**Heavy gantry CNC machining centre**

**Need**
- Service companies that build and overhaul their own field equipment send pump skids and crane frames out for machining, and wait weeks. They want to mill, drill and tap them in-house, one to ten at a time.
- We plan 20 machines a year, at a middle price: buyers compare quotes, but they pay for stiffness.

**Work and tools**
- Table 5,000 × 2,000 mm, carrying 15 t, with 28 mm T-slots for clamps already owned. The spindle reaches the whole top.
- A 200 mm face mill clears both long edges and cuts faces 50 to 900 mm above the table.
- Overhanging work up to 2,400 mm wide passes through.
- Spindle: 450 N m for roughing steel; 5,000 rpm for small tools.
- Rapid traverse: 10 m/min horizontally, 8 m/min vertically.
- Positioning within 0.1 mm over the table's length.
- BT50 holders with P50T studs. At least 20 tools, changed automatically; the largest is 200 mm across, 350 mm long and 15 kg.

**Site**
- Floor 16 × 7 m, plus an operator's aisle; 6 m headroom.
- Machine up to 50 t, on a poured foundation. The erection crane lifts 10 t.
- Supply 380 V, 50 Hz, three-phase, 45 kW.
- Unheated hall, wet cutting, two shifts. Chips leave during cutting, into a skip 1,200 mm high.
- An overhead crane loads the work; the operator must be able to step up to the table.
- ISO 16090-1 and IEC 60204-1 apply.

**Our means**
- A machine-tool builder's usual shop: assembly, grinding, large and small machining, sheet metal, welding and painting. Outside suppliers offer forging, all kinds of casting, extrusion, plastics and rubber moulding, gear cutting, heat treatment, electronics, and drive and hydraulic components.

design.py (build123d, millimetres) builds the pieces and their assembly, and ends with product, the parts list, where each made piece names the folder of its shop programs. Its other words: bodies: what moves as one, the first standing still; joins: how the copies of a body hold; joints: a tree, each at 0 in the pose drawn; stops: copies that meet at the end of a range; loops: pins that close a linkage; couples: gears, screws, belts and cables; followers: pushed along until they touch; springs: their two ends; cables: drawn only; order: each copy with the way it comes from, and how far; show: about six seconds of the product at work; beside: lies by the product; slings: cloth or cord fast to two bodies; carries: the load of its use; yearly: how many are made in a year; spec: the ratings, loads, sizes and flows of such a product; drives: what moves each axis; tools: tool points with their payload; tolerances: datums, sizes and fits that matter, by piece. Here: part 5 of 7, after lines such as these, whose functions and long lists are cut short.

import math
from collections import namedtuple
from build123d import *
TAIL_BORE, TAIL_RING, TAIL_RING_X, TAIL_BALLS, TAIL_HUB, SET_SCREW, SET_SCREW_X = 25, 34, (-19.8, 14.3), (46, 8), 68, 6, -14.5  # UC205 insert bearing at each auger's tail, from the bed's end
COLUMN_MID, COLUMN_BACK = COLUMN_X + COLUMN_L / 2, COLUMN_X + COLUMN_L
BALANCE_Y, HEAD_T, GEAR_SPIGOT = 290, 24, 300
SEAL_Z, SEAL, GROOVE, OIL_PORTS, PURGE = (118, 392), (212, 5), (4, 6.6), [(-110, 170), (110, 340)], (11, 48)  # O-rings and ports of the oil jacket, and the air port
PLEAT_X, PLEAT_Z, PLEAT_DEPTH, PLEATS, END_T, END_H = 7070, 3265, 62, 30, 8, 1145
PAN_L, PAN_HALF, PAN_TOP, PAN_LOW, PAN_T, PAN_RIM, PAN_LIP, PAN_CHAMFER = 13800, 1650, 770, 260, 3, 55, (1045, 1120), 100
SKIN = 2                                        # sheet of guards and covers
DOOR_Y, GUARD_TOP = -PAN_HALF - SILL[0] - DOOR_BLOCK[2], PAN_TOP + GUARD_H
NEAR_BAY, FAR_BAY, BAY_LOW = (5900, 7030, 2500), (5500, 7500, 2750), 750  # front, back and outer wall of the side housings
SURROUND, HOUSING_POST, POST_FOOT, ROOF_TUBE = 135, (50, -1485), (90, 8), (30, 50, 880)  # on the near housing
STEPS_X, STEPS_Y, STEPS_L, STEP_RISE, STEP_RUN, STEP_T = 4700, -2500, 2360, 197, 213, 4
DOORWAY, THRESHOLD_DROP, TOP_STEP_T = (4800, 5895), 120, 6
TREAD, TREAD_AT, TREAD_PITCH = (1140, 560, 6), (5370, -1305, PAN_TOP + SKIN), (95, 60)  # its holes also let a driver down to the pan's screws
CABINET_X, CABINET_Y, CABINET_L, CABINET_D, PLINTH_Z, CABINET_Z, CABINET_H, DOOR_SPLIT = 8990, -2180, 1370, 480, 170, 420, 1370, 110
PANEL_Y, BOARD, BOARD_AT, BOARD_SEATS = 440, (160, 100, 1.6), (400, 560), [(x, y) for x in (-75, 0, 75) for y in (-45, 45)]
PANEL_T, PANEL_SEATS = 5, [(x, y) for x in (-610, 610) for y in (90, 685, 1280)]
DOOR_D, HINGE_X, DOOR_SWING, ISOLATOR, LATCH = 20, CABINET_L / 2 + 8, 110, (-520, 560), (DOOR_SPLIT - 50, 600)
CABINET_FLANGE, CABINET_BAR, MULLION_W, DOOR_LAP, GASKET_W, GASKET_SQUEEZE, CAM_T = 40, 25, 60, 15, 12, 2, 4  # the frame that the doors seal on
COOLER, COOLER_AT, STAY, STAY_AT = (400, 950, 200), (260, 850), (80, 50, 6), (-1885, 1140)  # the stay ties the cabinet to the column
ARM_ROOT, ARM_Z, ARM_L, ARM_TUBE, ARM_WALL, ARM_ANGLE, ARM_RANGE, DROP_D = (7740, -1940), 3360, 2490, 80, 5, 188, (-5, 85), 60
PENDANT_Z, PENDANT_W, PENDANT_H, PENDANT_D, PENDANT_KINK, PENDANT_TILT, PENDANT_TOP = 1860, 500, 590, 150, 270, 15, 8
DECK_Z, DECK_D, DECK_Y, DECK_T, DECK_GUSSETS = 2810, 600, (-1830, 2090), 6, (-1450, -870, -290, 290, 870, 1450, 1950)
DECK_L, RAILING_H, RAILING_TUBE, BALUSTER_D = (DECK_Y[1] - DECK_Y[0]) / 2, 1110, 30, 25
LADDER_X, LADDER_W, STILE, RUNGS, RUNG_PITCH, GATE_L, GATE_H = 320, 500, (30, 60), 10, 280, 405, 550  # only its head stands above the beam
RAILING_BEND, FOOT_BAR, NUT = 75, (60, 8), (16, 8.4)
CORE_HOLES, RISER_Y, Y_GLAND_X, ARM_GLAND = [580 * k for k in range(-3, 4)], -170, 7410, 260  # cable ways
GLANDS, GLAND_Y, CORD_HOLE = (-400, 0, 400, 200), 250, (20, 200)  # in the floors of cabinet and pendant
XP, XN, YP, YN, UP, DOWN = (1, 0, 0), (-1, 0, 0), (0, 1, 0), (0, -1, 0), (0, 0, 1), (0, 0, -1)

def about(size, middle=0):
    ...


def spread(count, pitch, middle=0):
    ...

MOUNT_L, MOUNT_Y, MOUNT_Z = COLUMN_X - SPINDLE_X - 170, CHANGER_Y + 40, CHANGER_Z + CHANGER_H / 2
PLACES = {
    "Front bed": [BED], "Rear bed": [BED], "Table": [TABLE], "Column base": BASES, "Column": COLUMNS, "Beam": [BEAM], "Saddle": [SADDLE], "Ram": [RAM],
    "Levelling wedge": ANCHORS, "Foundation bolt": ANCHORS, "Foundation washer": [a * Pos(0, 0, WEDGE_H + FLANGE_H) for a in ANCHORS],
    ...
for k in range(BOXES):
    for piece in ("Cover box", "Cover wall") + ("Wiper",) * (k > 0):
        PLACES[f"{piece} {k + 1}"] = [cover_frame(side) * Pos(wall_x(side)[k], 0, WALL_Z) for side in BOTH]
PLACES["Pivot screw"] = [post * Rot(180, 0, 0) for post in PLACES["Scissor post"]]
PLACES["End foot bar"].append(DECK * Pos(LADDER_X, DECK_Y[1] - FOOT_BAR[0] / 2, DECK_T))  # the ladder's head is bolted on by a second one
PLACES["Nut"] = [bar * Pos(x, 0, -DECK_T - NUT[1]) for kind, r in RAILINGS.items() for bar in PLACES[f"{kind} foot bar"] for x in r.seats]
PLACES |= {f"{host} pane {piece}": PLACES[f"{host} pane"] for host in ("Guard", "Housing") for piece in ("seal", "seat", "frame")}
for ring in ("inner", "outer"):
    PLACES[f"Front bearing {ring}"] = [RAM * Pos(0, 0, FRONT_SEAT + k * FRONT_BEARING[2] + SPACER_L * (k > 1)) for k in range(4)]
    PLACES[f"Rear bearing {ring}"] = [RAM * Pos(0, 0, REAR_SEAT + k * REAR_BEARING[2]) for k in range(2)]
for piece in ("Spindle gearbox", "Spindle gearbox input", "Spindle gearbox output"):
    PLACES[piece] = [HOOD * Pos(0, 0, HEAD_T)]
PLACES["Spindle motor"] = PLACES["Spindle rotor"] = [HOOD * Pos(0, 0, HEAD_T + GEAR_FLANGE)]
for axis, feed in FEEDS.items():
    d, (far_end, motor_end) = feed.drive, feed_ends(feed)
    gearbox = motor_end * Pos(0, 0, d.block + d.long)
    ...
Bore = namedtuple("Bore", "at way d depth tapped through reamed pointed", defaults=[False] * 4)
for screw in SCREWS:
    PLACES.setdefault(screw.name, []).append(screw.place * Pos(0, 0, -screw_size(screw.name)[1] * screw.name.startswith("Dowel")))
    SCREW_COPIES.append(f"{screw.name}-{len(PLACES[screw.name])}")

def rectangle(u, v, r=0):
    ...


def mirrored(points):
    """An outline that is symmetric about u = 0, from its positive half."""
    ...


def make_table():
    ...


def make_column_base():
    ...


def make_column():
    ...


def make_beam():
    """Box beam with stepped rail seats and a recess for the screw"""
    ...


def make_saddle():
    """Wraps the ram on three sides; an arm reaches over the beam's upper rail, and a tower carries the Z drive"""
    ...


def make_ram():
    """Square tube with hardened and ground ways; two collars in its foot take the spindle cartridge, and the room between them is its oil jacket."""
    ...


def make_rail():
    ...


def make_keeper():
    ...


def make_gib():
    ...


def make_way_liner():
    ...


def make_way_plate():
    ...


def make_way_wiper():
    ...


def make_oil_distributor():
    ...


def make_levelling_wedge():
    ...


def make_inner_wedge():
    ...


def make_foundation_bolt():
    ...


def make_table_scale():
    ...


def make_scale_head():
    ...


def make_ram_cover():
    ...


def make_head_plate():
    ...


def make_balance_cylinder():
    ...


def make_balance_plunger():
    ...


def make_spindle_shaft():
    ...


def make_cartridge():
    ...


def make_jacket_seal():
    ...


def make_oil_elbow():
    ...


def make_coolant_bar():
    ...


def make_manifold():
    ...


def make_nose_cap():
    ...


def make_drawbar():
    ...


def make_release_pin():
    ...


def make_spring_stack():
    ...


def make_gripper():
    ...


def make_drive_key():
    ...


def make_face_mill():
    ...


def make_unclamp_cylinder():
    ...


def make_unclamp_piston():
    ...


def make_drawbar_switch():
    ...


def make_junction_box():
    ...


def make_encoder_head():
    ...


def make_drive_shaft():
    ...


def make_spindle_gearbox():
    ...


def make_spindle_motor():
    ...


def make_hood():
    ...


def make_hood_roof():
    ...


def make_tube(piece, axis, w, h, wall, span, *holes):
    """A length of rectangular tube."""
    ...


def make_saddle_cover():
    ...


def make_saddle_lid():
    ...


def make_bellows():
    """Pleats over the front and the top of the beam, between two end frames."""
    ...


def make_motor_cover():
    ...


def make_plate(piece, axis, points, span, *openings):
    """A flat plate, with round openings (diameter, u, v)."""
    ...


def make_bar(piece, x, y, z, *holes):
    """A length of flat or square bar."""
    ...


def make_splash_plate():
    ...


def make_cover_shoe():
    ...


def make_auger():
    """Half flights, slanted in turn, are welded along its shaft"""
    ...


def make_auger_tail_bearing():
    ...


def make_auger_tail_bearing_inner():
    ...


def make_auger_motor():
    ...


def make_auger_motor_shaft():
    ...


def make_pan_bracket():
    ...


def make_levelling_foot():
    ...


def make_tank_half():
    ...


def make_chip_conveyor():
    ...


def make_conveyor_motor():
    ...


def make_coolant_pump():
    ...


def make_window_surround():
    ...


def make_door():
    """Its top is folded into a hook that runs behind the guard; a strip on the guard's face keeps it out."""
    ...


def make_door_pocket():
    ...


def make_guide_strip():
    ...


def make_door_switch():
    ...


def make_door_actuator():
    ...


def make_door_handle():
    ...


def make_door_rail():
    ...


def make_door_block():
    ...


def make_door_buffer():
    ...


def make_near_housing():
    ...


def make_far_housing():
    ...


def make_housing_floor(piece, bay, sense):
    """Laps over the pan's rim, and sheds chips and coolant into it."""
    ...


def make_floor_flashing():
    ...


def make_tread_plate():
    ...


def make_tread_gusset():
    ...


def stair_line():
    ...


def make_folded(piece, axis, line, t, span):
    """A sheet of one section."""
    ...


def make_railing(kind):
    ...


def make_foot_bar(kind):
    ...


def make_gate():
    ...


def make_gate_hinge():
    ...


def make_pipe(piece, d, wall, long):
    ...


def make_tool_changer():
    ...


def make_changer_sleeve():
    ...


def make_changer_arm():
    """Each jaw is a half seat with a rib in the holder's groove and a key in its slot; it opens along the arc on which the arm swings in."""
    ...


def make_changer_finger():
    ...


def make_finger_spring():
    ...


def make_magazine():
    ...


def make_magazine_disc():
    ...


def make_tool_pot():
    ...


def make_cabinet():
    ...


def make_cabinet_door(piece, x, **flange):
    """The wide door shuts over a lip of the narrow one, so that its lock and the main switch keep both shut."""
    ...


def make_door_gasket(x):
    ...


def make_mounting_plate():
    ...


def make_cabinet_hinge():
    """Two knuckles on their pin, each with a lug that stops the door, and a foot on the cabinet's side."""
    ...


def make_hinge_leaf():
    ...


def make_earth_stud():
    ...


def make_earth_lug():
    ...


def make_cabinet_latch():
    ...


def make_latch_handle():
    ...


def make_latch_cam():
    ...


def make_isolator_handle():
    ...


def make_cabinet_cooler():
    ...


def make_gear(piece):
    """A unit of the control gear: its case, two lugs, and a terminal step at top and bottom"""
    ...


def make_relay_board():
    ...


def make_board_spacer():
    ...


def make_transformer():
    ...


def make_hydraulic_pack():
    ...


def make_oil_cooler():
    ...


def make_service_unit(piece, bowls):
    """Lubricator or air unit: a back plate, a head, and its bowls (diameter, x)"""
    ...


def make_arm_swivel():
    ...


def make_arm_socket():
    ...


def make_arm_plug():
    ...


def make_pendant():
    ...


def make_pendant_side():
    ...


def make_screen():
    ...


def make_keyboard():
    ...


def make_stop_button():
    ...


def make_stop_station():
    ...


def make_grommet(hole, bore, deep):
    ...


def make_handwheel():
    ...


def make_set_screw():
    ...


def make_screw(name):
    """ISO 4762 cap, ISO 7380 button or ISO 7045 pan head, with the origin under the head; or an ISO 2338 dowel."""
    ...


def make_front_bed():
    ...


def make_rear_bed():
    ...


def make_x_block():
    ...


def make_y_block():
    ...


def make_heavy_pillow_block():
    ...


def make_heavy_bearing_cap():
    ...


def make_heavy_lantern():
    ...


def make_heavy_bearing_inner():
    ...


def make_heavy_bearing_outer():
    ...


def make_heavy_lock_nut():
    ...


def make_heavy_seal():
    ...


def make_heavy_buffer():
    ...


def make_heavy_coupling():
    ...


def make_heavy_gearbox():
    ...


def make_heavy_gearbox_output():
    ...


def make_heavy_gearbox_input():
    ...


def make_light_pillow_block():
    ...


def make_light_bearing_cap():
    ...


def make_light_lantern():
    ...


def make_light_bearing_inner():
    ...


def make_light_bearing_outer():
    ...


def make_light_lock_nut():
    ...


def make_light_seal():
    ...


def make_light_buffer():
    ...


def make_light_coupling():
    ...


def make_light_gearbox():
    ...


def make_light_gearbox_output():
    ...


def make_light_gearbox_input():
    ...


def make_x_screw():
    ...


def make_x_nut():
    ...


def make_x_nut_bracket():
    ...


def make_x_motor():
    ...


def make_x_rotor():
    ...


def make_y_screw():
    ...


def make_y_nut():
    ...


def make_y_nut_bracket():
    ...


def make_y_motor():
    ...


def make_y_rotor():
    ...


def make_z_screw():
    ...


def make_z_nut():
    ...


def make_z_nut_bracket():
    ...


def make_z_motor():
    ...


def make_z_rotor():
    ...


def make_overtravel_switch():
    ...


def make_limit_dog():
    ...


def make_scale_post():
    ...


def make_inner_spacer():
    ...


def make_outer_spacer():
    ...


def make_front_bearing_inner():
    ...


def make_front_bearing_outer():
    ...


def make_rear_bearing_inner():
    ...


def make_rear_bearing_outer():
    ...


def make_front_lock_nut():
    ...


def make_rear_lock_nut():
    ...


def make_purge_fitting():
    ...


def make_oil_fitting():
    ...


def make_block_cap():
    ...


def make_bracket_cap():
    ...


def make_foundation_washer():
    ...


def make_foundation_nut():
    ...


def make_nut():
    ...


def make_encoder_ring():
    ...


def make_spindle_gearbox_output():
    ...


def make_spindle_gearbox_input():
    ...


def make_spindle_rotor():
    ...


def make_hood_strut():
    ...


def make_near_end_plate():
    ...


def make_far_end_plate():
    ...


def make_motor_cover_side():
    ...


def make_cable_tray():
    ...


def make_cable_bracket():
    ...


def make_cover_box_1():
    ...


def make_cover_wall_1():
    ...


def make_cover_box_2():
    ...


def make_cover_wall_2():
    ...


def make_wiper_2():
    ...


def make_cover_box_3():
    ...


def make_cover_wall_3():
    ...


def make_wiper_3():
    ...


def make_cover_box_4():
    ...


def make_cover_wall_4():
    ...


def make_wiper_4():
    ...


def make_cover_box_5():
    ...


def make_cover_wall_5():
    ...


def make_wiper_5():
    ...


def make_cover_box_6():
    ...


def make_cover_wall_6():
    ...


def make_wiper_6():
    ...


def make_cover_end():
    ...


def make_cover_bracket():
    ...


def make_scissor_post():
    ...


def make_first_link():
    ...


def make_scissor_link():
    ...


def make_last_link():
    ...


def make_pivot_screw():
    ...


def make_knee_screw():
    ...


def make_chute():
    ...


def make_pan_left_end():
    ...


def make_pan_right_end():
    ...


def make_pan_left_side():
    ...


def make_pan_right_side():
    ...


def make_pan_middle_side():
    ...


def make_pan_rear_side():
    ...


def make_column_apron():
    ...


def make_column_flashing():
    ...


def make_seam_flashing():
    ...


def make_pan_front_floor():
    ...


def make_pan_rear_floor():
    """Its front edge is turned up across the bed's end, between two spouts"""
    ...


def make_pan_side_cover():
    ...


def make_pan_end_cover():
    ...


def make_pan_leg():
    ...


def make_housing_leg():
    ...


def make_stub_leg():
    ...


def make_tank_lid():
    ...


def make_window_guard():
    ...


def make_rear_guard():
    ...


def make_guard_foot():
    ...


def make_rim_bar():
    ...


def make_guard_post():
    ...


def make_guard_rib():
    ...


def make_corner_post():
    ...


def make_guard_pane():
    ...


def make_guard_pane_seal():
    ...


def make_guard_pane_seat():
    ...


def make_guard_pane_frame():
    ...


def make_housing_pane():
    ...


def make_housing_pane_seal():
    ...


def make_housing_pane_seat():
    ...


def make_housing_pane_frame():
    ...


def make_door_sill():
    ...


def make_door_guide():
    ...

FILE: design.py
def make_near_housing_roof():
    return make_plate("Near housing roof", "z", rectangle((0, NEAR_BAY[1] - NEAR_BAY[0]), (0, NEAR_BAY[2] - 1560), 6), (0, PAN_T))


def make_roof_tube():
    return make_tube("Roof tube", "y", *ROOF_TUBE[:2], 2, (0, ROOF_TUBE[2]))


def make_housing_post():
    return make_tube("Housing post", "z", HOUSING_POST[0], HOUSING_POST[0], 2, (0, GUARD_TOP - TREAD_AT[2] - POST_FOOT[1]))


def make_post_foot():
    return make_plate("Post foot", "z", rectangle(about(POST_FOOT[0]), about(POST_FOOT[0]), 8), (0, POST_FOOT[1]))


def make_near_housing_floor():
    return make_housing_floor("Near housing floor", NEAR_BAY, -1)


def make_far_housing_floor():
    return make_housing_floor("Far housing floor", FAR_BAY, 1)


def make_step():
    return make_folded("Step", "x", [(STEP_RUN + STEP_T, STEP_RISE), (0, STEP_RISE), (0, 0)], STEP_T, about(STEPS_L - 2 * STEP_T))


def make_steps_back():
    return make_plate("Steps back", "y", rectangle(about(STEPS_L - 2 * STEP_T), (0, 3 * STEP_RISE - STEP_T)), (0, STEP_T))


def make_top_step():
    """Carries the top tread on to the door's track."""
    reach = DOOR_Y - 12 - STEPS_Y - 3 * STEP_RUN - STEP_T
    return make_folded("Top step", "x", [(reach, 0), (0, 0, 8), (0, -60)], TOP_STEP_T, (0, STEPS_X + STEPS_L / 2 - STEP_T - DOORWAY[0]))


def make_threshold():
    return make_folded("Threshold", "x", [(0, -THRESHOLD_DROP), (0, 0, 2 * PAN_T), (PAN_RIM, 0)], SKIN, (0, DOORWAY[1] - DOORWAY[0]))


def make_steps_side():
    return make_plate("Steps side", "x", stair_line(), about(STEP_T))


def make_walkway():
    return make_folded("Walkway", "y", [(0, 120), (0, 0, 8), (DECK_D, 0, 8), (DECK_D, 100)], DECK_T, about(DECK_L))


def make_walkway_gusset():
    return make_plate("Walkway gusset", "y", [(0, 0), (0, -280), (40, -280), (DECK_D - 40, -40), (DECK_D - 40, 0)], about(DECK_T))


def make_long_railing():
    return make_railing("Long")


def make_far_railing():
    return make_railing("Far")


def make_end_railing():
    return make_railing("End")


def make_long_foot_bar():
    return make_foot_bar("Long")


def make_far_foot_bar():
    return make_foot_bar("Far")


def make_end_foot_bar():
    return make_foot_bar("End")


def make_baluster():
    return make_pipe("Baluster", BALUSTER_D, 2, RAILING_H - RAILING_TUBE - FOOT_BAR[1])


def make_ladder_stile():
    return make_tube("Ladder stile", "z", *STILE, 3, (0, DECK_Z + DECK_T + RAILING_H))


def make_ladder_rung():
    return make_tube("Ladder rung", "x", RAILING_TUBE, RAILING_TUBE, 2, about(LADDER_W - 2 * STILE[0]))


def make_changer_mount():
    return make_tube("Changer mount", "x", 200, 200, 10, about(MOUNT_L - 40))


def make_mount_plate():
    return make_plate("Mount plate", "x", rectangle(about(300), about(300), 20), (-20, 0), (60, 0, 0))


def make_cabinet_roof():
    return make_plate("Cabinet roof", "z", rectangle(about(CABINET_L), (-DOOR_D, CABINET_D), 4), (0, PAN_T))


def make_cabinet_floor():
    return make_plate("Cabinet floor", "z", rectangle(about(CABINET_L), (-DOOR_D, CABINET_D), 4), (-PAN_T, 0), *((150, x, GLAND_Y) for x in GLANDS))


def make_cabinet_rail():
    return make_bar("Cabinet rail", about(CABINET_L - 2 * CABINET_FLANGE), (0, CABINET_BAR), (0, CABINET_BAR))


def make_mullion():
    return make_bar("Mullion", about(MULLION_W), (0, CABINET_BAR), about(CABINET_H - 2 * CABINET_BAR))  # screwed in after the mounting plate


def make_plinth_half():
    return make_folded("Plinth half", "z", mirrored([(CABINET_L / 2, 0), (CABINET_L / 2, CABINET_D / 2)]), PAN_T, (0, CABINET_Z - PAN_T - PLINTH_Z))


def make_wide_cabinet_door():
    return make_cabinet_door("Wide cabinet door", (-CABINET_L / 2, DOOR_SPLIT - 3), right=[(DOOR_SPLIT - 3, -SKIN - 0.5)])


def make_narrow_cabinet_door():
    return make_cabinet_door("Narrow cabinet door", (DOOR_SPLIT + 3, CABINET_L / 2), left=[(DOOR_SPLIT - DOOR_LAP, -SKIN), (DOOR_SPLIT + 3, -SKIN)])


def make_wide_door_gasket():
    return make_door_gasket((13 - CABINET_L / 2, DOOR_SPLIT - DOOR_LAP - 2))


def make_narrow_door_gasket():
    return make_door_gasket((DOOR_SPLIT + 9, CABINET_L / 2 - 13))


def make_plate_post():
    return make_bar("Plate post", about(40), about(40), (PANEL_Y + PANEL_T + SKIN - CABINET_D, 0))


def make_cabinet_stay():
    return make_folded("Cabinet stay", "y", [(0, STAY[1]), (0, 0, 8), (CABINET_X - CABINET_L / 2 - COLUMN_BACK, 0, 8), (CABINET_X - CABINET_L / 2 - COLUMN_BACK, STAY[1])], STAY[2], about(STAY[0]))


def make_supply_module():
    return make_gear("Supply module")


def make_spindle_amplifier():
    return make_gear("Spindle amplifier")


def make_servo_amplifier():
    return make_gear("Servo amplifier")


def make_control_unit():
    return make_gear("Control unit")


def make_power_supply():
    return make_gear("Power supply")


def make_main_breaker():
    return make_gear("Main breaker")


def make_contactor():
    return make_gear("Contactor")


def make_starter_contactor():
    return make_gear("Starter contactor")


def make_motor_starters():
    return make_gear("Motor starters")


def make_safety_relay():
    return make_gear("Safety relay")


def make_line_reactor():
    return make_gear("Line reactor")


def make_terminal_strip():
    return make_gear("Terminal strip")


def make_lubricator():
    return make_service_unit("Lubricator", [(120, 0)])


def make_air_unit():
    return make_service_unit("Air unit", [(50, x) for x in spread(3, 64)])


def make_pendant_arm():
    return make_tube("Pendant arm", "x", ARM_TUBE, ARM_TUBE, ARM_WALL, (62, ARM_L + 50), Bore((ARM_GLAND, 0, ARM_TUBE / 2), DOWN, 25, ARM_WALL), Bore((ARM_L, 0, -ARM_TUBE / 2), UP, 25, ARM_WALL))


def make_drop_tube():
    return make_pipe("Drop tube", DROP_D, 4, ARM_Z - ARM_TUBE / 2 - PENDANT_Z - PENDANT_TOP)


def make_pendant_top():
    return make_plate("Pendant top", "z", rectangle(about(PENDANT_D - 10), about(300), 10), (0, PENDANT_TOP), (DROP_D - 12, 0, 0))


def make_pendant_strip():
    return make_bar("Pendant strip", (0, 6), about(PENDANT_W - 60), about(20))


def make_pendant_back():
    return make_plate("Pendant back", "x", rectangle(about(PENDANT_W), (-PENDANT_H, 0), 4), (-SKIN, 0))


def make_cabinet_grommet():
    return make_grommet(150, 140, 8)  # the inserts that grip each cable are left out


def make_head_grommet():
    return make_grommet(20, 13, HEAD_T)


def make_hood_grommet():
    return make_grommet(60, 49, 6)


def make_lid_grommet():
    return make_grommet(20, 13, 5)


def make_end_grommet():
    return make_grommet(38, 30, END_T)


def make_arm_grommet():
    return make_grommet(25, 20, 8)


def make_pendant_grommet():
    return make_grommet(DROP_D - 12, 21, 6)


def make_cord_grommet():
    return make_grommet(14, 9.6, 6)


def placed(piece, shape):
    return [place * shape for place in PLACES[piece]]


if __name__ == "__main__":
    assembly = Compound(children=[
        *placed("Bellows", make_bellows()),  # Bellows
        *placed("Front bed", make_front_bed()),  # Front bed
        *placed("Rear bed", make_rear_bed()),  # Rear bed
        *placed("Levelling wedge", make_levelling_wedge()),  # Levelling wedge
        *placed("Inner wedge", make_inner_wedge()),  # Inner wedge
        *placed("Foundation bolt", make_foundation_bolt()),  # Foundation bolt
        *placed("Foundation washer", make_foundation_washer()),  # Foundation washer
        *placed("Foundation nut", make_foundation_nut()),  # Foundation nut
        *placed("Table", make_table()),  # Table
        *placed("Block cap", make_block_cap()),  # Block cap
        *placed("Bracket cap", make_bracket_cap()),  # Bracket cap
        *placed("Column base", make_column_base()),  # Column base
        *placed("Column", make_column()),  # Column
        *placed("Beam", make_beam()),  # Beam
        *placed("Saddle", make_saddle()),  # Saddle
        *placed("Ram", make_ram()),  # Ram
        *placed("Rail", make_rail()),  # Rail
        *placed("X block", make_x_block()),  # X block
        *placed("Y block", make_y_block()),  # Y block
        *placed("Keeper", make_keeper()),  # Keeper
        *placed("Gib", make_gib()),  # Gib
        *placed("Way liner", make_way_liner()),  # Way liner
        *placed("Way plate", make_way_plate()),  # Way plate
        *placed("Way wiper", make_way_wiper()),  # Way wiper
        *placed("Oil fitting", make_oil_fitting()),  # Oil fitting
        *placed("Oil distributor", make_oil_distributor()),  # Oil distributor
        *placed("Heavy pillow block", make_heavy_pillow_block()),  # Heavy pillow block
        *placed("Heavy bearing cap", make_heavy_bearing_cap()),  # Heavy bearing cap
        *placed("Heavy lantern", make_heavy_lantern()),  # Heavy lantern
        *placed("Heavy bearing inner", make_heavy_bearing_inner()),  # Heavy bearing inner
        *placed("Heavy bearing outer", make_heavy_bearing_outer()),  # Heavy bearing outer
        *placed("Heavy lock nut", make_heavy_lock_nut()),  # Heavy lock nut
        *placed("Heavy seal", make_heavy_seal()),  # Heavy seal
        *placed("Heavy buffer", make_heavy_buffer()),  # Heavy buffer
        *placed("Heavy coupling", make_heavy_coupling()),  # Heavy coupling
        *placed("Heavy gearbox", make_heavy_gearbox()),  # Heavy gearbox
        *placed("Heavy gearbox output", make_heavy_gearbox_output()),  # Heavy gearbox output
        *placed("Heavy gearbox input", make_heavy_gearbox_input()),  # Heavy gearbox input
        *placed("Light pillow block", make_light_pillow_block()),  # Light pillow block
        *placed("Light bearing cap", make_light_bearing_cap()),  # Light bearing cap
        *placed("Light lantern", make_light_lantern()),  # Light lantern
        *placed("Light bearing inner", make_light_bearing_inner()),  # Light bearing inner
        *placed("Light bearing outer", make_light_bearing_outer()),  # Light bearing outer
        *placed("Light lock nut", make_light_lock_nut()),  # Light lock nut
        *placed("Light seal", make_light_seal()),  # Light seal
        *placed("Light buffer", make_light_buffer()),  # Light buffer
        *placed("Light coupling", make_light_coupling()),  # Light coupling
        *placed("Light gearbox", make_light_gearbox()),  # Light gearbox
        *placed("Light gearbox output", make_light_gearbox_output()),  # Light gearbox output
        *placed("Light gearbox input", make_light_gearbox_input()),  # Light gearbox input
        *placed("X screw", make_x_screw()),  # X screw
        *placed("X nut", make_x_nut()),  # X nut
        *placed("X nut bracket", make_x_nut_bracket()),  # X nut bracket
        *placed("X motor", make_x_motor()),  # X motor
        *placed("X rotor", make_x_rotor()),  # X rotor
        *placed("Y screw", make_y_screw()),  # Y screw
        *placed("Y nut", make_y_nut()),  # Y nut
        *placed("Y nut bracket", make_y_nut_bracket()),  # Y nut bracket
        *placed("Y motor", make_y_motor()),  # Y motor
        *placed("Y rotor", make_y_rotor()),  # Y rotor
        *placed("Z screw", make_z_screw()),  # Z screw
        *placed("Z nut", make_z_nut()),  # Z nut
        *placed("Z nut bracket", make_z_nut_bracket()),  # Z nut bracket
        *placed("Z motor", make_z_motor()),  # Z motor
        *placed("Z rotor", make_z_rotor()),  # Z rotor
        *placed("Overtravel switch", make_overtravel_switch()),  # Overtravel switch
        *placed("Limit dog", make_limit_dog()),  # Limit dog
        *placed("Table scale", make_table_scale()),  # Table scale
        *placed("Scale post", make_scale_post()),  # Scale post
        *placed("Scale head", make_scale_head()),  # Scale head
        *placed("Ram cover", make_ram_cover()),  # Ram cover
        *placed("Head plate", make_head_plate()),  # Head plate
        *placed("Balance cylinder", make_balance_cylinder()),  # Balance cylinder
        *placed("Balance plunger", make_balance_plunger()),  # Balance plunger
        *placed("Spindle shaft", make_spindle_shaft()),  # Spindle shaft
        *placed("Cartridge", make_cartridge()),  # Cartridge
        *placed("Nose cap", make_nose_cap()),  # Nose cap
        *placed("Jacket seal", make_jacket_seal()),  # Jacket seal
        *placed("Oil elbow", make_oil_elbow()),  # Oil elbow
        *placed("Purge fitting", make_purge_fitting()),  # Purge fitting
        *placed("Coolant bar", make_coolant_bar()),  # Coolant bar
        *placed("Manifold", make_manifold()),  # Manifold
        *placed("Inner spacer", make_inner_spacer()),  # Inner spacer
        *placed("Outer spacer", make_outer_spacer()),  # Outer spacer
        *placed("Front bearing inner", make_front_bearing_inner()),  # Front bearing inner
        *placed("Front bearing outer", make_front_bearing_outer()),  # Front bearing outer
        *placed("Rear bearing inner", make_rear_bearing_inner()),  # Rear bearing inner
        *placed("Rear bearing outer", make_rear_bearing_outer()),  # Rear bearing outer
        *placed("Front lock nut", make_front_lock_nut()),  # Front lock nut
        *placed("Rear lock nut", make_rear_lock_nut()),  # Rear lock nut
        *placed("Drawbar", make_drawbar()),  # Drawbar
        *placed("Spring stack", make_spring_stack()),  # Spring stack
        *placed("Gripper", make_gripper()),  # Gripper
        *placed("Release pin", make_release_pin()),  # Release pin
        *placed("Drive key", make_drive_key()),  # Drive key
        *placed("Face mill", make_face_mill()),  # Face mill
        *placed("Unclamp cylinder", make_unclamp_cylinder()),  # Unclamp cylinder
        *placed("Unclamp piston", make_unclamp_piston()),  # Unclamp piston
        *placed("Drawbar switch", make_drawbar_switch()),  # Drawbar switch
        *placed("Junction box", make_junction_box()),  # Junction box
        *placed("Encoder ring", make_encoder_ring()),  # Encoder ring
        *placed("Encoder head", make_encoder_head()),  # Encoder head
        *placed("Drive shaft", make_drive_shaft()),  # Drive shaft
        *placed("Spindle gearbox", make_spindle_gearbox()),  # Spindle gearbox
        *placed("Spindle gearbox output", make_spindle_gearbox_output()),  # Spindle gearbox output
        *placed("Spindle gearbox input", make_spindle_gearbox_input()),  # Spindle gearbox input
        *placed("Spindle motor", make_spindle_motor()),  # Spindle motor
        *placed("Spindle rotor", make_spindle_rotor()),  # Spindle rotor
        *placed("Hood", make_hood()),  # Hood
        *placed("Hood roof", make_hood_roof()),  # Hood roof
        *placed("Hood strut", make_hood_strut()),  # Hood strut
        *placed("Saddle cover", make_saddle_cover()),  # Saddle cover
        *placed("Saddle lid", make_saddle_lid()),  # Saddle lid
        *placed("Near end plate", make_near_end_plate()),  # Near end plate
        *placed("Far end plate", make_far_end_plate()),  # Far end plate
        *placed("Motor cover", make_motor_cover()),  # Motor cover
        *placed("Motor cover side", make_motor_cover_side()),  # Motor cover side
        *placed("Cable tray", make_cable_tray()),  # Cable tray
        *placed("Cable bracket", make_cable_bracket()),  # Cable bracket
        *placed("Cover box 1", make_cover_box_1()),  # Cover box 1
        *placed("Cover wall 1", make_cover_wall_1()),  # Cover wall 1
        *placed("Cover box 2", make_cover_box_2()),  # Cover box 2
        *placed("Cover wall 2", make_cover_wall_2()),  # Cover wall 2
        *placed("Wiper 2", make_wiper_2()),  # Wiper 2
        *placed("Cover box 3", make_cover_box_3()),  # Cover box 3
        *placed("Cover wall 3", make_cover_wall_3()),  # Cover wall 3
        *placed("Wiper 3", make_wiper_3()),  # Wiper 3
        *placed("Cover box 4", make_cover_box_4()),  # Cover box 4
        *placed("Cover wall 4", make_cover_wall_4()),  # Cover wall 4
        *placed("Wiper 4", make_wiper_4()),  # Wiper 4
        *placed("Cover box 5", make_cover_box_5()),  # Cover box 5
        *placed("Cover wall 5", make_cover_wall_5()),  # Cover wall 5
        *placed("Wiper 5", make_wiper_5()),  # Wiper 5
        *placed("Cover box 6", make_cover_box_6()),  # Cover box 6
        *placed("Cover wall 6", make_cover_wall_6()),  # Cover wall 6
        *placed("Wiper 6", make_wiper_6()),  # Wiper 6
        *placed("Cover end", make_cover_end()),  # Cover end
        *placed("Splash plate", make_splash_plate()),  # Splash plate
        *placed("Cover bracket", make_cover_bracket()),  # Cover bracket
        *placed("Cover shoe", make_cover_shoe()),  # Cover shoe
        *placed("Scissor post", make_scissor_post()),  # Scissor post
        *placed("First link", make_first_link()),  # First link
        *placed("Scissor link", make_scissor_link()),  # Scissor link
        *placed("Last link", make_last_link()),  # Last link
        *placed("Pivot screw", make_pivot_screw()),  # Pivot screw
        *placed("Knee screw", make_knee_screw()),  # Knee screw
        *placed("Chute", make_chute()),  # Chute
        *placed("Auger", make_auger()),  # Auger
        *placed("Auger tail bearing", make_auger_tail_bearing()),  # Auger tail bearing
        *placed("Auger tail bearing inner", make_auger_tail_bearing_inner()),  # Auger tail bearing inner
        *placed("Set screw, thread lock", make_set_screw()),  # Set screw, thread lock
        *placed("Auger motor", make_auger_motor()),  # Auger motor
        *placed("Auger motor shaft", make_auger_motor_shaft()),  # Auger motor shaft
        *placed("Pan left end", make_pan_left_end()),  # Pan left end

        *placed("Pan right end", make_pan_right_end()),  # Pan right end
        *placed("Pan left side", make_pan_left_side()),  # Pan left side
        *placed("Pan right side", make_pan_right_side()),  # Pan right side
        *placed("Pan middle side", make_pan_middle_side()),  # Pan middle side
        *placed("Pan rear side", make_pan_rear_side()),  # Pan rear side
        *placed("Column apron", make_column_apron()),  # Column apron
        *placed("Column flashing", make_column_flashing()),  # Column flashing
        *placed("Seam flashing", make_seam_flashing()),  # Seam flashing
        *placed("Floor flashing", make_floor_flashing()),  # Floor flashing
        *placed("Pan bracket", make_pan_bracket()),  # Pan bracket
        *placed("Pan side cover", make_pan_side_cover()),  # Pan side cover
        *placed("Pan end cover", make_pan_end_cover()),  # Pan end cover
        *placed("Pan front floor", make_pan_front_floor()),  # Pan front floor
        *placed("Pan rear floor", make_pan_rear_floor()),  # Pan rear floor
        *placed("Pan leg", make_pan_leg()),  # Pan leg
        *placed("Housing leg", make_housing_leg()),  # Housing leg
        *placed("Stub leg", make_stub_leg()),  # Stub leg
        *placed("Levelling foot", make_levelling_foot()),  # Levelling foot
        *placed("Tank half", make_tank_half()),  # Tank half
        *placed("Tank lid", make_tank_lid()),  # Tank lid
        *placed("Chip conveyor", make_chip_conveyor()),  # Chip conveyor
        *placed("Conveyor motor", make_conveyor_motor()),  # Conveyor motor
        *placed("Coolant pump", make_coolant_pump()),  # Coolant pump
        *placed("Window guard", make_window_guard()),  # Window guard
        *placed("Rear guard", make_rear_guard()),  # Rear guard
        *placed("Guard foot", make_guard_foot()),  # Guard foot
        *placed("Rim bar", make_rim_bar()),  # Rim bar
        *placed("Guard post", make_guard_post()),  # Guard post
        *placed("Guard rib", make_guard_rib()),  # Guard rib
        *placed("Corner post", make_corner_post()),  # Corner post
        *placed("Guard pane", make_guard_pane()),  # Guard pane
        *placed("Guard pane seal", make_guard_pane_seal()),  # Guard pane seal
        *placed("Guard pane seat", make_guard_pane_seat()),  # Guard pane seat
        *placed("Guard pane frame", make_guard_pane_frame()),  # Guard pane frame
        *placed("Housing pane", make_housing_pane()),  # Housing pane
        *placed("Housing pane seal", make_housing_pane_seal()),  # Housing pane seal
        *placed("Housing pane seat", make_housing_pane_seat()),  # Housing pane seat
        *placed("Housing pane frame", make_housing_pane_frame()),  # Housing pane frame
        *placed("Door", make_door()),  # Door
        *placed("Door handle", make_door_handle()),  # Door handle
        *placed("Door sill", make_door_sill()),  # Door sill
        *placed("Door guide", make_door_guide()),  # Door guide
        *placed("Guide strip", make_guide_strip()),  # Guide strip
        *placed("Door pocket", make_door_pocket()),  # Door pocket
        *placed("Door rail", make_door_rail()),  # Door rail
        *placed("Door block", make_door_block()),  # Door block
        *placed("Door buffer", make_door_buffer()),  # Door buffer
        *placed("Door switch", make_door_switch()),  # Door switch
        *placed("Door actuator", make_door_actuator()),  # Door actuator
        *placed("Near housing", make_near_housing()),  # Near housing
        *placed("Near housing roof", make_near_housing_roof()),  # Near housing roof
        *placed("Roof tube", make_roof_tube()),  # Roof tube
        *placed("Housing post", make_housing_post()),  # Housing post
        *placed("Post foot", make_post_foot()),  # Post foot
        *placed("Window surround", make_window_surround()),  # Window surround
        *placed("Near housing floor", make_near_housing_floor()),  # Near housing floor
        *placed("Far housing", make_far_housing()),  # Far housing
        *placed("Far housing floor", make_far_housing_floor()),  # Far housing floor
        *placed("Step", make_step()),  # Step
        *placed("Steps back", make_steps_back()),  # Steps back
        *placed("Top step", make_top_step()),  # Top step
        *placed("Threshold", make_threshold()),  # Threshold
        *placed("Tread plate", make_tread_plate()),  # Tread plate
        *placed("Tread gusset", make_tread_gusset()),  # Tread gusset
        *placed("Steps side", make_steps_side()),  # Steps side
        *placed("Walkway", make_walkway()),  # Walkway
        *placed("Walkway gusset", make_walkway_gusset()),  # Walkway gusset
        *placed("Long railing", make_long_railing()),  # Long railing
        *placed("Far railing", make_far_railing()),  # Far railing
        *placed("End railing", make_end_railing()),  # End railing
        *placed("Long foot bar", make_long_foot_bar()),  # Long foot bar
        *placed("Far foot bar", make_far_foot_bar()),  # Far foot bar
        *placed("End foot bar", make_end_foot_bar()),  # End foot bar
        *placed("Nut", make_nut()),  # Nut
        *placed("Baluster", make_baluster()),  # Baluster
        *placed("Ladder stile", make_ladder_stile()),  # Ladder stile
        *placed("Ladder rung", make_ladder_rung()),  # Ladder rung
        *placed("Gate", make_gate()),  # Gate
        *placed("Gate hinge", make_gate_hinge()),  # Gate hinge
        *placed("Changer mount", make_changer_mount()),  # Changer mount
        *placed("Mount plate", make_mount_plate()),  # Mount plate
        *placed("Tool changer", make_tool_changer()),  # Tool changer
        *placed("Changer sleeve", make_changer_sleeve()),  # Changer sleeve
        *placed("Changer arm", make_changer_arm()),  # Changer arm
        *placed("Changer finger", make_changer_finger()),  # Changer finger
        *placed("Finger spring", make_finger_spring()),  # Finger spring
        *placed("Magazine", make_magazine()),  # Magazine
        *placed("Magazine disc", make_magazine_disc()),  # Magazine disc
        *placed("Tool pot", make_tool_pot()),  # Tool pot
        *placed("Cabinet", make_cabinet()),  # Cabinet
        *placed("Cabinet roof", make_cabinet_roof()),  # Cabinet roof
        *placed("Cabinet floor", make_cabinet_floor()),  # Cabinet floor
        *placed("Cabinet rail", make_cabinet_rail()),  # Cabinet rail
        *placed("Mullion", make_mullion()),  # Mullion
        *placed("Plinth half", make_plinth_half()),  # Plinth half
        *placed("Wide cabinet door", make_wide_cabinet_door()),  # Wide cabinet door
        *placed("Narrow cabinet door", make_narrow_cabinet_door()),  # Narrow cabinet door
        *placed("Wide door gasket", make_wide_door_gasket()),  # Wide door gasket
        *placed("Narrow door gasket", make_narrow_door_gasket()),  # Narrow door gasket
        *placed("Mounting plate", make_mounting_plate()),  # Mounting plate
        *placed("Plate post", make_plate_post()),  # Plate post
        *placed("Cabinet stay", make_cabinet_stay()),  # Cabinet stay
        *placed("Cabinet hinge", make_cabinet_hinge()),  # Cabinet hinge
        *placed("Hinge leaf", make_hinge_leaf()),  # Hinge leaf
        *placed("Earth stud", make_earth_stud()),  # Earth stud
        *placed("Earth lug", make_earth_lug()),  # Earth lug
        *placed("Cabinet latch", make_cabinet_latch()),  # Cabinet latch
        *placed("Latch handle", make_latch_handle()),  # Latch handle
        *placed("Latch cam", make_latch_cam()),  # Latch cam
        *placed("Isolator handle", make_isolator_handle()),  # Isolator handle
        *placed("Cabinet cooler", make_cabinet_cooler()),  # Cabinet cooler
        *placed("Supply module", make_supply_module()),  # Supply module
        *placed("Spindle amplifier", make_spindle_amplifier()),  # Spindle amplifier
        *placed("Servo amplifier", make_servo_amplifier()),  # Servo amplifier
        *placed("Control unit", make_control_unit()),  # Control unit
        *placed("Power supply", make_power_supply()),  # Power supply
        *placed("Main breaker", make_main_breaker()),  # Main breaker
        *placed("Contactor", make_contactor()),  # Contactor
        *placed("Starter contactor", make_starter_contactor()),  # Starter contactor
        *placed("Motor starters", make_motor_starters()),  # Motor starters
        *placed("Safety relay", make_safety_relay()),  # Safety relay
        *placed("Line reactor", make_line_reactor()),  # Line reactor
        *placed("Terminal strip", make_terminal_strip()),  # Terminal strip
        *placed("Relay board", make_relay_board()),  # Relay board
        *placed("Board spacer", make_board_spacer()),  # Board spacer
        *placed("Transformer", make_transformer()),  # Transformer
        *placed("Hydraulic pack", make_hydraulic_pack()),  # Hydraulic pack
        *placed("Oil cooler", make_oil_cooler()),  # Oil cooler
        *placed("Lubricator", make_lubricator()),  # Lubricator
        *placed("Air unit", make_air_unit()),  # Air unit
        *placed("Arm swivel", make_arm_swivel()),  # Arm swivel
        *placed("Arm socket", make_arm_socket()),  # Arm socket
        *placed("Pendant arm", make_pendant_arm()),  # Pendant arm
        *placed("Arm plug", make_arm_plug()),  # Arm plug
        *placed("Drop tube", make_drop_tube()),  # Drop tube
        *placed("Pendant top", make_pendant_top()),  # Pendant top
        *placed("Pendant strip", make_pendant_strip()),  # Pendant strip
        *placed("Pendant", make_pendant()),  # Pendant
        *placed("Pendant side", make_pendant_side()),  # Pendant side
        *placed("Pendant back", make_pendant_back()),  # Pendant back
        *placed("Screen", make_screen()),  # Screen
        *placed("Keyboard", make_keyboard()),  # Keyboard
        *placed("Cabinet grommet", make_cabinet_grommet()),  # Cabinet grommet
        *placed("Head grommet", make_head_grommet()),  # Head grommet
        *placed("Hood grommet", make_hood_grommet()),  # Hood grommet
        *placed("Lid grommet", make_lid_grommet()),  # Lid grommet
        *placed("End grommet", make_end_grommet()),  # End grommet
        *placed("Arm grommet", make_arm_grommet()),  # Arm grommet
        *placed("Pendant grommet", make_pendant_grommet()),  # Pendant grommet
        *placed("Cord grommet", make_cord_grommet()),  # Cord grommet
        *placed("Stop button", make_stop_button()),  # Stop button
        *placed("Stop station", make_stop_station()),  # Stop station
        *placed("Handwheel", make_handwheel()),  # Handwheel
        *placed("Button screw M5x8, thread lock", make_screw("Button screw M5x8, thread lock")),  # Button screw M5x8, thread lock
        *placed("Button screw M5x12, thread lock", make_screw("Button screw M5x12, thread lock")),  # Button screw M5x12, thread lock
        *placed("Button screw M5x16, thread lock", make_screw("Button screw M5x16, thread lock")),  # Button screw M5x16, thread lock
        *placed("Button screw M6x8, thread lock", make_screw("Button screw M6x8, thread lock")),  # Button screw M6x8, thread lock
        *placed("Button screw M6x10, thread lock", make_screw("Button screw M6x10, thread lock")),  # Button screw M6x10, thread lock
        *placed("Button screw M6x12, thread lock", make_screw("Button screw M6x12, thread lock")),  # Button screw M6x12, thread lock
        *placed("Button screw M6x16, thread lock", make_screw("Button screw M6x16, thread lock")),  # Button screw M6x16, thread lock
        *placed("Button screw M6x20, thread lock", make_screw("Button screw M6x20, thread lock")),  # Button screw M6x20, thread lock
        *placed("Button screw M8x16, thread lock", make_screw("Button screw M8x16, thread lock")),  # Button screw M8x16, thread lock
        *placed("Button screw M8x40, thread lock", make_screw("Button screw M8x40, thread lock")),  # Button screw M8x40, thread lock
        *placed("Cap screw M5x16", make_screw("Cap screw M5x16")),  # Cap screw M5x16
        *placed("Cap screw M5x20", make_screw("Cap screw M5x20")),  # Cap screw M5x20
        *placed("Cap screw M5x30", make_screw("Cap screw M5x30")),  # Cap screw M5x30
        *placed("Cap screw M8x20", make_screw("Cap screw M8x20")),  # Cap screw M8x20
        *placed("Cap screw M8x25", make_screw("Cap screw M8x25")),  # Cap screw M8x25
        *placed("Cap screw M8x30", make_screw("Cap screw M8x30")),  # Cap screw M8x30
        *placed("Cap screw M8x30, thread lock", make_screw("Cap screw M8x30, thread lock")),  # Cap screw M8x30, thread lock
        *placed("Cap screw M8x40, thread lock", make_screw("Cap screw M8x40, thread lock")),  # Cap screw M8x40, thread lock
        *placed("Cap screw M8x55", make_screw("Cap screw M8x55")),  # Cap screw M8x55
        *placed("Cap screw M10x25", make_screw("Cap screw M10x25")),  # Cap screw M10x25
        *placed("Cap screw M10x30", make_screw("Cap screw M10x30")),  # Cap screw M10x30
        *placed("Cap screw M10x40", make_screw("Cap screw M10x40")),  # Cap screw M10x40
        *placed("Cap screw M10x45", make_screw("Cap screw M10x45")),  # Cap screw M10x45
        *placed("Cap screw M12x25", make_screw("Cap screw M12x25")),  # Cap screw M12x25
        *placed("Cap screw M12x30", make_screw("Cap screw M12x30")),  # Cap screw M12x30
        *placed("Cap screw M12x35, thread lock", make_screw("Cap screw M12x35, thread lock")),  # Cap screw M12x35, thread lock
        *placed("Cap screw M12x40", make_screw("Cap screw M12x40")),  # Cap screw M12x40
        *placed("Cap screw M12x50", make_screw("Cap screw M12x50")),  # Cap screw M12x50
        *placed("Cap screw M14x50", make_screw("Cap screw M14x50")),  # Cap screw M14x50
        *placed("Cap screw M14x55", make_screw("Cap screw M14x55")),  # Cap screw M14x55
        *placed("Cap screw M14x65", make_screw("Cap screw M14x65")),  # Cap screw M14x65
        *placed("Cap screw M16x45", make_screw("Cap screw M16x45")),  # Cap screw M16x45
        *placed("Cap screw M16x60", make_screw("Cap screw M16x60")),  # Cap screw M16x60
        *placed("Cap screw M16x70", make_screw("Cap screw M16x70")),  # Cap screw M16x70
        *placed("Cap screw M20x90", make_screw("Cap screw M20x90")),  # Cap screw M20x90
        *placed("Dowel 12x70", make_screw("Dowel 12x70")),  # Dowel 12x70
        *placed("Dowel 20x90", make_screw("Dowel 20x90")),  # Dowel 20x90
        *placed("Pan screw M3x6", make_screw("Pan screw M3x6")),  # Pan screw M3x6
        *placed("Pan screw M5x8", make_screw("Pan screw M5x8")),  # Pan screw M5x8
    ])

# ---------------------------------------------------------------- product
DARK, PALE, WHITE, RED, YELLOW, GREY, BLACK = "#36424b paint", "#dcdcda paint", "#f2f2f0 paint", "#dc2a20 paint", "#e9e264 paint", "#55595b paint", "#1c1d1f paint"


def made(material, finish):
    return {"material": material, "finish": finish}


def iron(finish):
    return made("cast iron", finish)


def sheet(finish):
    return made("mild steel S235", finish)


def bought(name, grams, finish="steel", material="steel"):
    return {"bought": name, "grams": grams, "finish": finish, "material": material}


def gear(name, grams):
    return bought(name, grams, "#8a8d90 plastic", "PC-ABS V0")


def xyz(point):
    return [round(v, 4) + 0 for v in Vector(point)]


def spot(place, *point):
    return xyz((place * Pos(*point)).position)


def thread(male, d, pitch, start, end):
    return {"male": male, "d": d, "pitch": pitch, "from": [0, 0, start], "to": [0, 0, end]}


PIECES = {
    "Bellows": bought("pleated way bellows of coated fabric, with end frames", 9000, "black fabric", "fabric"),
    "Front bed": iron(DARK),
    "Rear bed": iron(DARK),
    "Levelling wedge": bought("bolt-through levelling wedge 180 x 120, 12 t", 8000, BLACK),
    "Inner wedge": bought("levelling wedge 180 x 120, 12 t, with a long screw", 9000, BLACK),
    "Foundation bolt": bought("foundation bolt DIN 529, M20 x 500", 320, "zinc steel"),  # the mass of its part above the floor
    "Foundation washer": {"bought": "ISO7089 20"},
    "Foundation nut": {"bought": "ISO4032 M20"},
    "Table": iron("ground steel"),
    "Block cap": bought("steel cap for a 23 screw hole", 16, "ground steel"),
    "Bracket cap": bought("steel cap for a 25 screw hole", 19, "ground steel"),
    "Column base": iron(BLACK),
    "Column": iron(PALE),
    "Beam": iron(PALE),
    "Saddle": iron(GREY),
    "Ram": iron("ground steel"),
    "Rail": bought("roller profile rail size 55, 3540 long", 50000),
    "X block": bought("flanged roller block for profile rail size 55, with lubricant pack", 4900),
    "Y block": bought("flanged roller block for profile rail size 55, with lubricant pack", 4900),
    "Keeper": made("steel C45", "steel"),
    "Gib": made("steel C45", "steel"),
    "Way liner": bought("steel-backed PTFE slide strip 3 x 58, cut to length", 1450, "#6a7470 paint"),
    "Way plate": sheet("blackened steel"),
    "Way wiper": bought("slideway wiper on a steel back, moulded to shape", 350, "black rubber", "rubber NBR"),
    "Oil fitting": bought("push-in fitting M5 with seal ring, for a 4 tube", 4, "brass", "brass C360"),
    "Oil distributor": bought("metering oil distributor, four outlets", 130, "aluminium", "aluminium 6061-T6"),
    "Heavy pillow block": made("steel C45", "blackened steel"),
    "Heavy bearing cap": made("steel C45", "blackened steel"),
    "Heavy lantern": made("steel C45", "blackened steel"),
    "Heavy bearing inner": bought("60 degree ball screw support bearing 60 x 120 x 20", 650),
    "Heavy bearing outer": bought("60 degree ball screw support bearing 60 x 120 x 20", 500),
    "Heavy lock nut": bought("precision lock nut M60x1.5", 640),
    "Heavy seal": bought("shaft seal 80 x 100 x 10", 40, "black rubber", "rubber NBR"),
    "Heavy buffer": bought("polyurethane end buffer for a 80 screw", 190, "#c8a020 plastic", "rubber"),
    "Heavy coupling": bought("bellows coupling with clamping hubs, 500 N m", 3200),
    "Heavy gearbox": bought("planetary servo gearbox 5:1, 1000 N m", 17000, GREY),
    "Heavy gearbox output": bought("planetary servo gearbox 5:1, 1000 N m", 2000),
    "Heavy gearbox input": bought("planetary servo gearbox 5:1, 1000 N m", 1200),
    "Light pillow block": made("steel C45", "blackened steel"),
    "Light bearing cap": made("steel C45", "blackened steel"),
    "Light lantern": made("steel C45", "blackened steel"),
    "Light bearing inner": bought("60 degree ball screw support bearing 40 x 90 x 20", 380),
    "Light bearing outer": bought("60 degree ball screw support bearing 40 x 90 x 20", 300),
    "Light lock nut": bought("precision lock nut M40x1.5", 320),
    "Light seal": bought("shaft seal 50 x 70 x 10", 40, "black rubber", "rubber NBR"),
    "Light buffer": bought("polyurethane end buffer for a 50 screw", 130, "#c8a020 plastic", "rubber"),
    "Light coupling": bought("bellows coupling with clamping hubs, 300 N m", 1700),
    "Light gearbox": bought("planetary servo gearbox 3:1, 600 N m", 13000, GREY),
    "Light gearbox output": bought("planetary servo gearbox 3:1, 600 N m", 2000),
    "Light gearbox input": bought("planetary servo gearbox 3:1, 600 N m", 1200),
    "X screw": bought("ground ball screw 80 x 25 with double nut and lubricant pack, X axis", 205000),
    "X nut": bought("ground ball screw 80 x 25 with double nut and lubricant pack, X axis", 11000),
    "X nut bracket": made("steel C45", "blackened steel"),
    "X motor": bought("servo motor 38 N m, 3000 rpm, 380 V, with absolute encoder", 29000, BLACK),
    "X rotor": bought("servo motor 38 N m, 3000 rpm, 380 V, with absolute encoder", 8000),
    "Y screw": bought("ground ball screw 50 x 16 with double nut and lubricant pack, Y axis", 44000),
    "Y nut": bought("ground ball screw 50 x 16 with double nut and lubricant pack, Y axis", 3000),
    "Y nut bracket": made("steel C45", "blackened steel"),
    "Y motor": bought("servo motor 22 N m, 3000 rpm, 380 V, with absolute encoder", 20000, BLACK),
    "Y rotor": bought("servo motor 22 N m, 3000 rpm, 380 V, with absolute encoder", 8000),
    "Z screw": bought("ground ball screw 50 x 16 with double nut and lubricant pack, Z axis", 20000),
    "Z nut": bought("ground ball screw 50 x 16 with double nut and lubricant pack, Z axis", 3000),
    "Z nut bracket": made("steel C45", "blackened steel"),
    "Z motor": bought("servo motor 22 N m, 3000 rpm, 380 V, with absolute encoder and 35 N m brake", 26000, BLACK),
    "Z rotor": bought("servo motor 22 N m, 3000 rpm, 380 V, with absolute encoder and 35 N m brake", 8000),
    "Overtravel switch": bought("flat inductive limit switch 24 V, PNP, range 8", 70, "black plastic", "PBT-GF30"),
    "Limit dog": sheet("zinc steel"),
    "Table scale": bought("absolute inductive linear scale 5110 long on a steel carrier, accurate to 0.005 mm a metre", 34700, "ground steel"),
    "Scale post": sheet("blackened steel"),
    "Scale head": bought("reading head for an absolute inductive scale, 24 V, RS485", 90, "aluminium", "aluminium 6061-T6"),
    "Ram cover": sheet(PALE),
    "Head plate": sheet(GREY),
    "Balance cylinder": bought("hydraulic balance cylinder, plunger 40 x 1000, 70 bar", 24000, BLACK),
    "Balance plunger": bought("hydraulic balance cylinder, plunger 40 x 1000, 70 bar", 11000, "chrome"),
    "Spindle shaft": made("case-hardening steel 16MnCr5", "steel"),
    "Cartridge": made("steel C45", "steel"),
    "Nose cap": made("steel C45", "blackened steel"),
    "Jacket seal": {"bought": "ORING {}x{}".format(*SEAL), "material": "rubber NBR"},
    "Oil elbow": bought("swivel elbow M18x1.5 with seal ring, for a 14 hose", 140, "zinc steel"),
    "Purge fitting": bought("push-in fitting M5 with seal ring, for a 6 tube", 5, "brass", "brass C360"),
    "Coolant bar": bought("coolant bar with two ball nozzles", 650, "aluminium", "aluminium 6061-T6"),
    "Manifold": bought("junction block for eight hoses", 1500, "aluminium", "aluminium 6061-T6"),
    "Inner spacer": made("steel C45", "steel"),
    "Outer spacer": made("steel C45", "steel"),
    "Front bearing inner": bought("angular-contact spindle bearing 7020 P4, 100 x 150 x 24", 700),
    "Front bearing outer": bought("angular-contact spindle bearing 7020 P4, 100 x 150 x 24", 550),
    "Rear bearing inner": bought("cylindrical roller spindle bearing N1018 P4, 90 x 140 x 24", 650),
    "Rear bearing outer": bought("cylindrical roller spindle bearing N1018 P4, 90 x 140 x 24", 500),
    "Front lock nut": bought("precision lock nut M100x2", 850),
    "Rear lock nut": bought("precision lock nut M90x2", 780),
    "Drawbar": made("alloy steel 42CrMo4", "steel"),
    "Spring stack": bought("disc spring stack 49 x 26, 18 kN", 2900, "blackened steel", "spring steel"),  # 36 sets of three discs 2.6 thick, 320 long when free
    "Gripper": bought("BT50 pull-stud collet", 90),
    "Release pin": bought("hardened dowel 20 m6 x 110", 270),
    "Drive key": made("steel C45", "blackened steel"),
    "Face mill": bought("face mill 200 on a BT50 arbor", 15000, "blackened steel"),
    "Unclamp cylinder": bought("double-acting hollow-piston unclamp cylinder, 30 kN at 70 bar", 26000),
    "Unclamp piston": bought("double-acting hollow-piston unclamp cylinder, 30 kN at 70 bar", 1000),
    "Drawbar switch": bought("inductive proximity switch M8 x 45, 24 V, PNP, range 2", 15, "stainless steel"),
    "Junction box": bought("sensor and actuator junction box 24 V, four keyed M12 sockets", 200, "black plastic", "PBT-GF30"),
    "Encoder ring": bought("toothed ring for a spindle encoder, 256 lines", 550),
    "Encoder head": bought("spindle encoder head 5 V", 80, "black plastic", "PBT-GF30"),
    "Drive shaft": bought("line shaft coupling with taper-lock hubs, 1000 N m", 24000),
    "Spindle gearbox": bought("two-speed planetary gearbox, 1:1 and 4:1, 1000 N m, with 24 V shift and range switches", 62000, GREY),
    "Spindle gearbox output": bought("two-speed planetary gearbox, 1:1 and 4:1, 1000 N m, with 24 V shift and range switches", 18000),
    "Spindle gearbox input": bought("two-speed planetary gearbox, 1:1 and 4:1, 1000 N m, with 24 V shift and range switches", 6000),
    "Spindle motor": bought("spindle motor 22 kW, 140 N m, 6000 rpm, 380 V, with encoder and fan", 115000, BLACK),
    "Spindle rotor": bought("spindle motor 22 kW, 140 N m, 6000 rpm, 380 V, with encoder and fan", 45000),
    "Hood": sheet(RED),
    "Hood roof": sheet(RED),
    "Hood strut": sheet(BLACK),
    "Saddle cover": sheet(PALE),
    "Saddle lid": sheet(PALE),
    "Near end plate": sheet(PALE),
    "Far end plate": sheet(BLACK),
    "Motor cover": sheet(PALE),
    "Motor cover side": sheet(PALE),
    "Cable tray": sheet(BLACK),
    "Cable bracket": sheet(BLACK),
    "Cover box 1": made("stainless steel 304", "#9aa4a2 stainless steel"),
    "Cover wall 1": sheet(GREY),
    "Cover box 2": made("stainless steel 304", "#9aa4a2 stainless steel"),
    "Cover wall 2": sheet(GREY),
    "Wiper 2": bought("way cover wiper profile 9 x 20, cut to length", 350, "black rubber", "rubber NBR"),
    "Cover box 3": made("stainless steel 304", "#9aa4a2 stainless steel"),
    "Cover wall 3": sheet(GREY),
    "Wiper 3": bought("way cover wiper profile 9 x 20, cut to length", 350, "black rubber", "rubber NBR"),
    "Cover box 4": made("stainless steel 304", "#9aa4a2 stainless steel"),
    "Cover wall 4": sheet(GREY),
    "Wiper 4": bought("way cover wiper profile 9 x 20, cut to length", 350, "black rubber", "rubber NBR"),
    "Cover box 5": made("stainless steel 304", "#9aa4a2 stainless steel"),
    "Cover wall 5": sheet(GREY),
    "Wiper 5": bought("way cover wiper profile 9 x 20, cut to length", 350, "black rubber", "rubber NBR"),
    "Cover box 6": made("stainless steel 304", "#4a5450 stainless steel"),
    "Cover wall 6": sheet(BLACK),
    "Wiper 6": bought("way cover wiper profile 9 x 20, cut to length", 350, "black rubber", "rubber NBR"),
    "Cover end": sheet(BLACK),
    "Splash plate": sheet(DARK),
    "Cover bracket": sheet(DARK),
    "Cover shoe": made("brass C360", "brass"),
    "Scissor post": sheet("steel"),
    "First link": sheet("zinc steel"),
    "Scissor link": sheet("zinc steel"),
    "Last link": sheet("zinc steel"),
    "Pivot screw": bought("shoulder screw 10 x 20, M8, thread lock", 27, "blackened steel"),
    "Knee screw": bought("shoulder screw 10 x 10, M8, thread lock", 21, "blackened steel"),
    "Chute": sheet(BLACK),
    "Auger": bought("chip auger 140 x 200 pitch, 10.7 m", 75000),
    "Auger tail bearing": bought("hanger unit with a sealed, self-aligning insert ball bearing UC205, 25 x 52", 1100),
    "Auger tail bearing inner": bought("hanger unit with a sealed, self-aligning insert ball bearing UC205, 25 x 52", 150),
    "Set screw, thread lock": {"bought": f"ISO4026 M{SET_SCREW}x{SET_SCREW}"},
    "Auger motor": bought("geared motor 0.4 kW, 380 V, 15 rpm, 200 N m", 16000, GREY),
    "Auger motor shaft": bought("geared motor 0.4 kW, 380 V, 15 rpm, 200 N m", 5000),
    "Pan left end": sheet(DARK),
    "Pan right end": sheet(DARK),
    "Pan left side": sheet(DARK),
    "Pan right side": sheet(DARK),
    "Pan middle side": sheet(DARK),
    "Pan rear side": sheet(DARK),
    "Column apron": sheet(DARK),
    "Column flashing": bought("self-adhesive NBR flashing 2 x 60, laid round a column", 230, "black rubber", "rubber NBR"),
    "Seam flashing": bought("self-adhesive NBR flashing 2 x 60, 740 long", 110, "black rubber", "rubber NBR"),
    "Floor flashing": bought("self-adhesive NBR flashing 2 x 30, 280 long", 20, "black rubber", "rubber NBR"),
    "Pan bracket": sheet(DARK),
    "Pan side cover": sheet(DARK),
    "Pan end cover": sheet(DARK),
    "Pan front floor": sheet(DARK),
    "Pan rear floor": sheet(DARK),
    "Pan leg": sheet(GREY),
    "Housing leg": sheet(GREY),
    "Stub leg": sheet(GREY),
    "Levelling foot": bought("levelling foot 70, M16", 420, "zinc steel"),
    "Tank half": sheet(BLACK),
    "Tank lid": sheet(BLACK),
    "Chip conveyor": bought("hinged-belt chip conveyor 300 wide, discharge 1430 high", 420000, DARK),
    "Conveyor motor": bought("conveyor geared motor 0.4 kW, 380 V, with chain guard", 19000, GREY),
    "Coolant pump": bought("immersion coolant pump 1.35 kW, 380 V", 24000, GREY),
    "Window guard": sheet(PALE),
    "Rear guard": sheet(PALE),
    "Guard foot": sheet(PALE),
    "Rim bar": sheet(DARK),
    "Guard post": sheet(PALE),
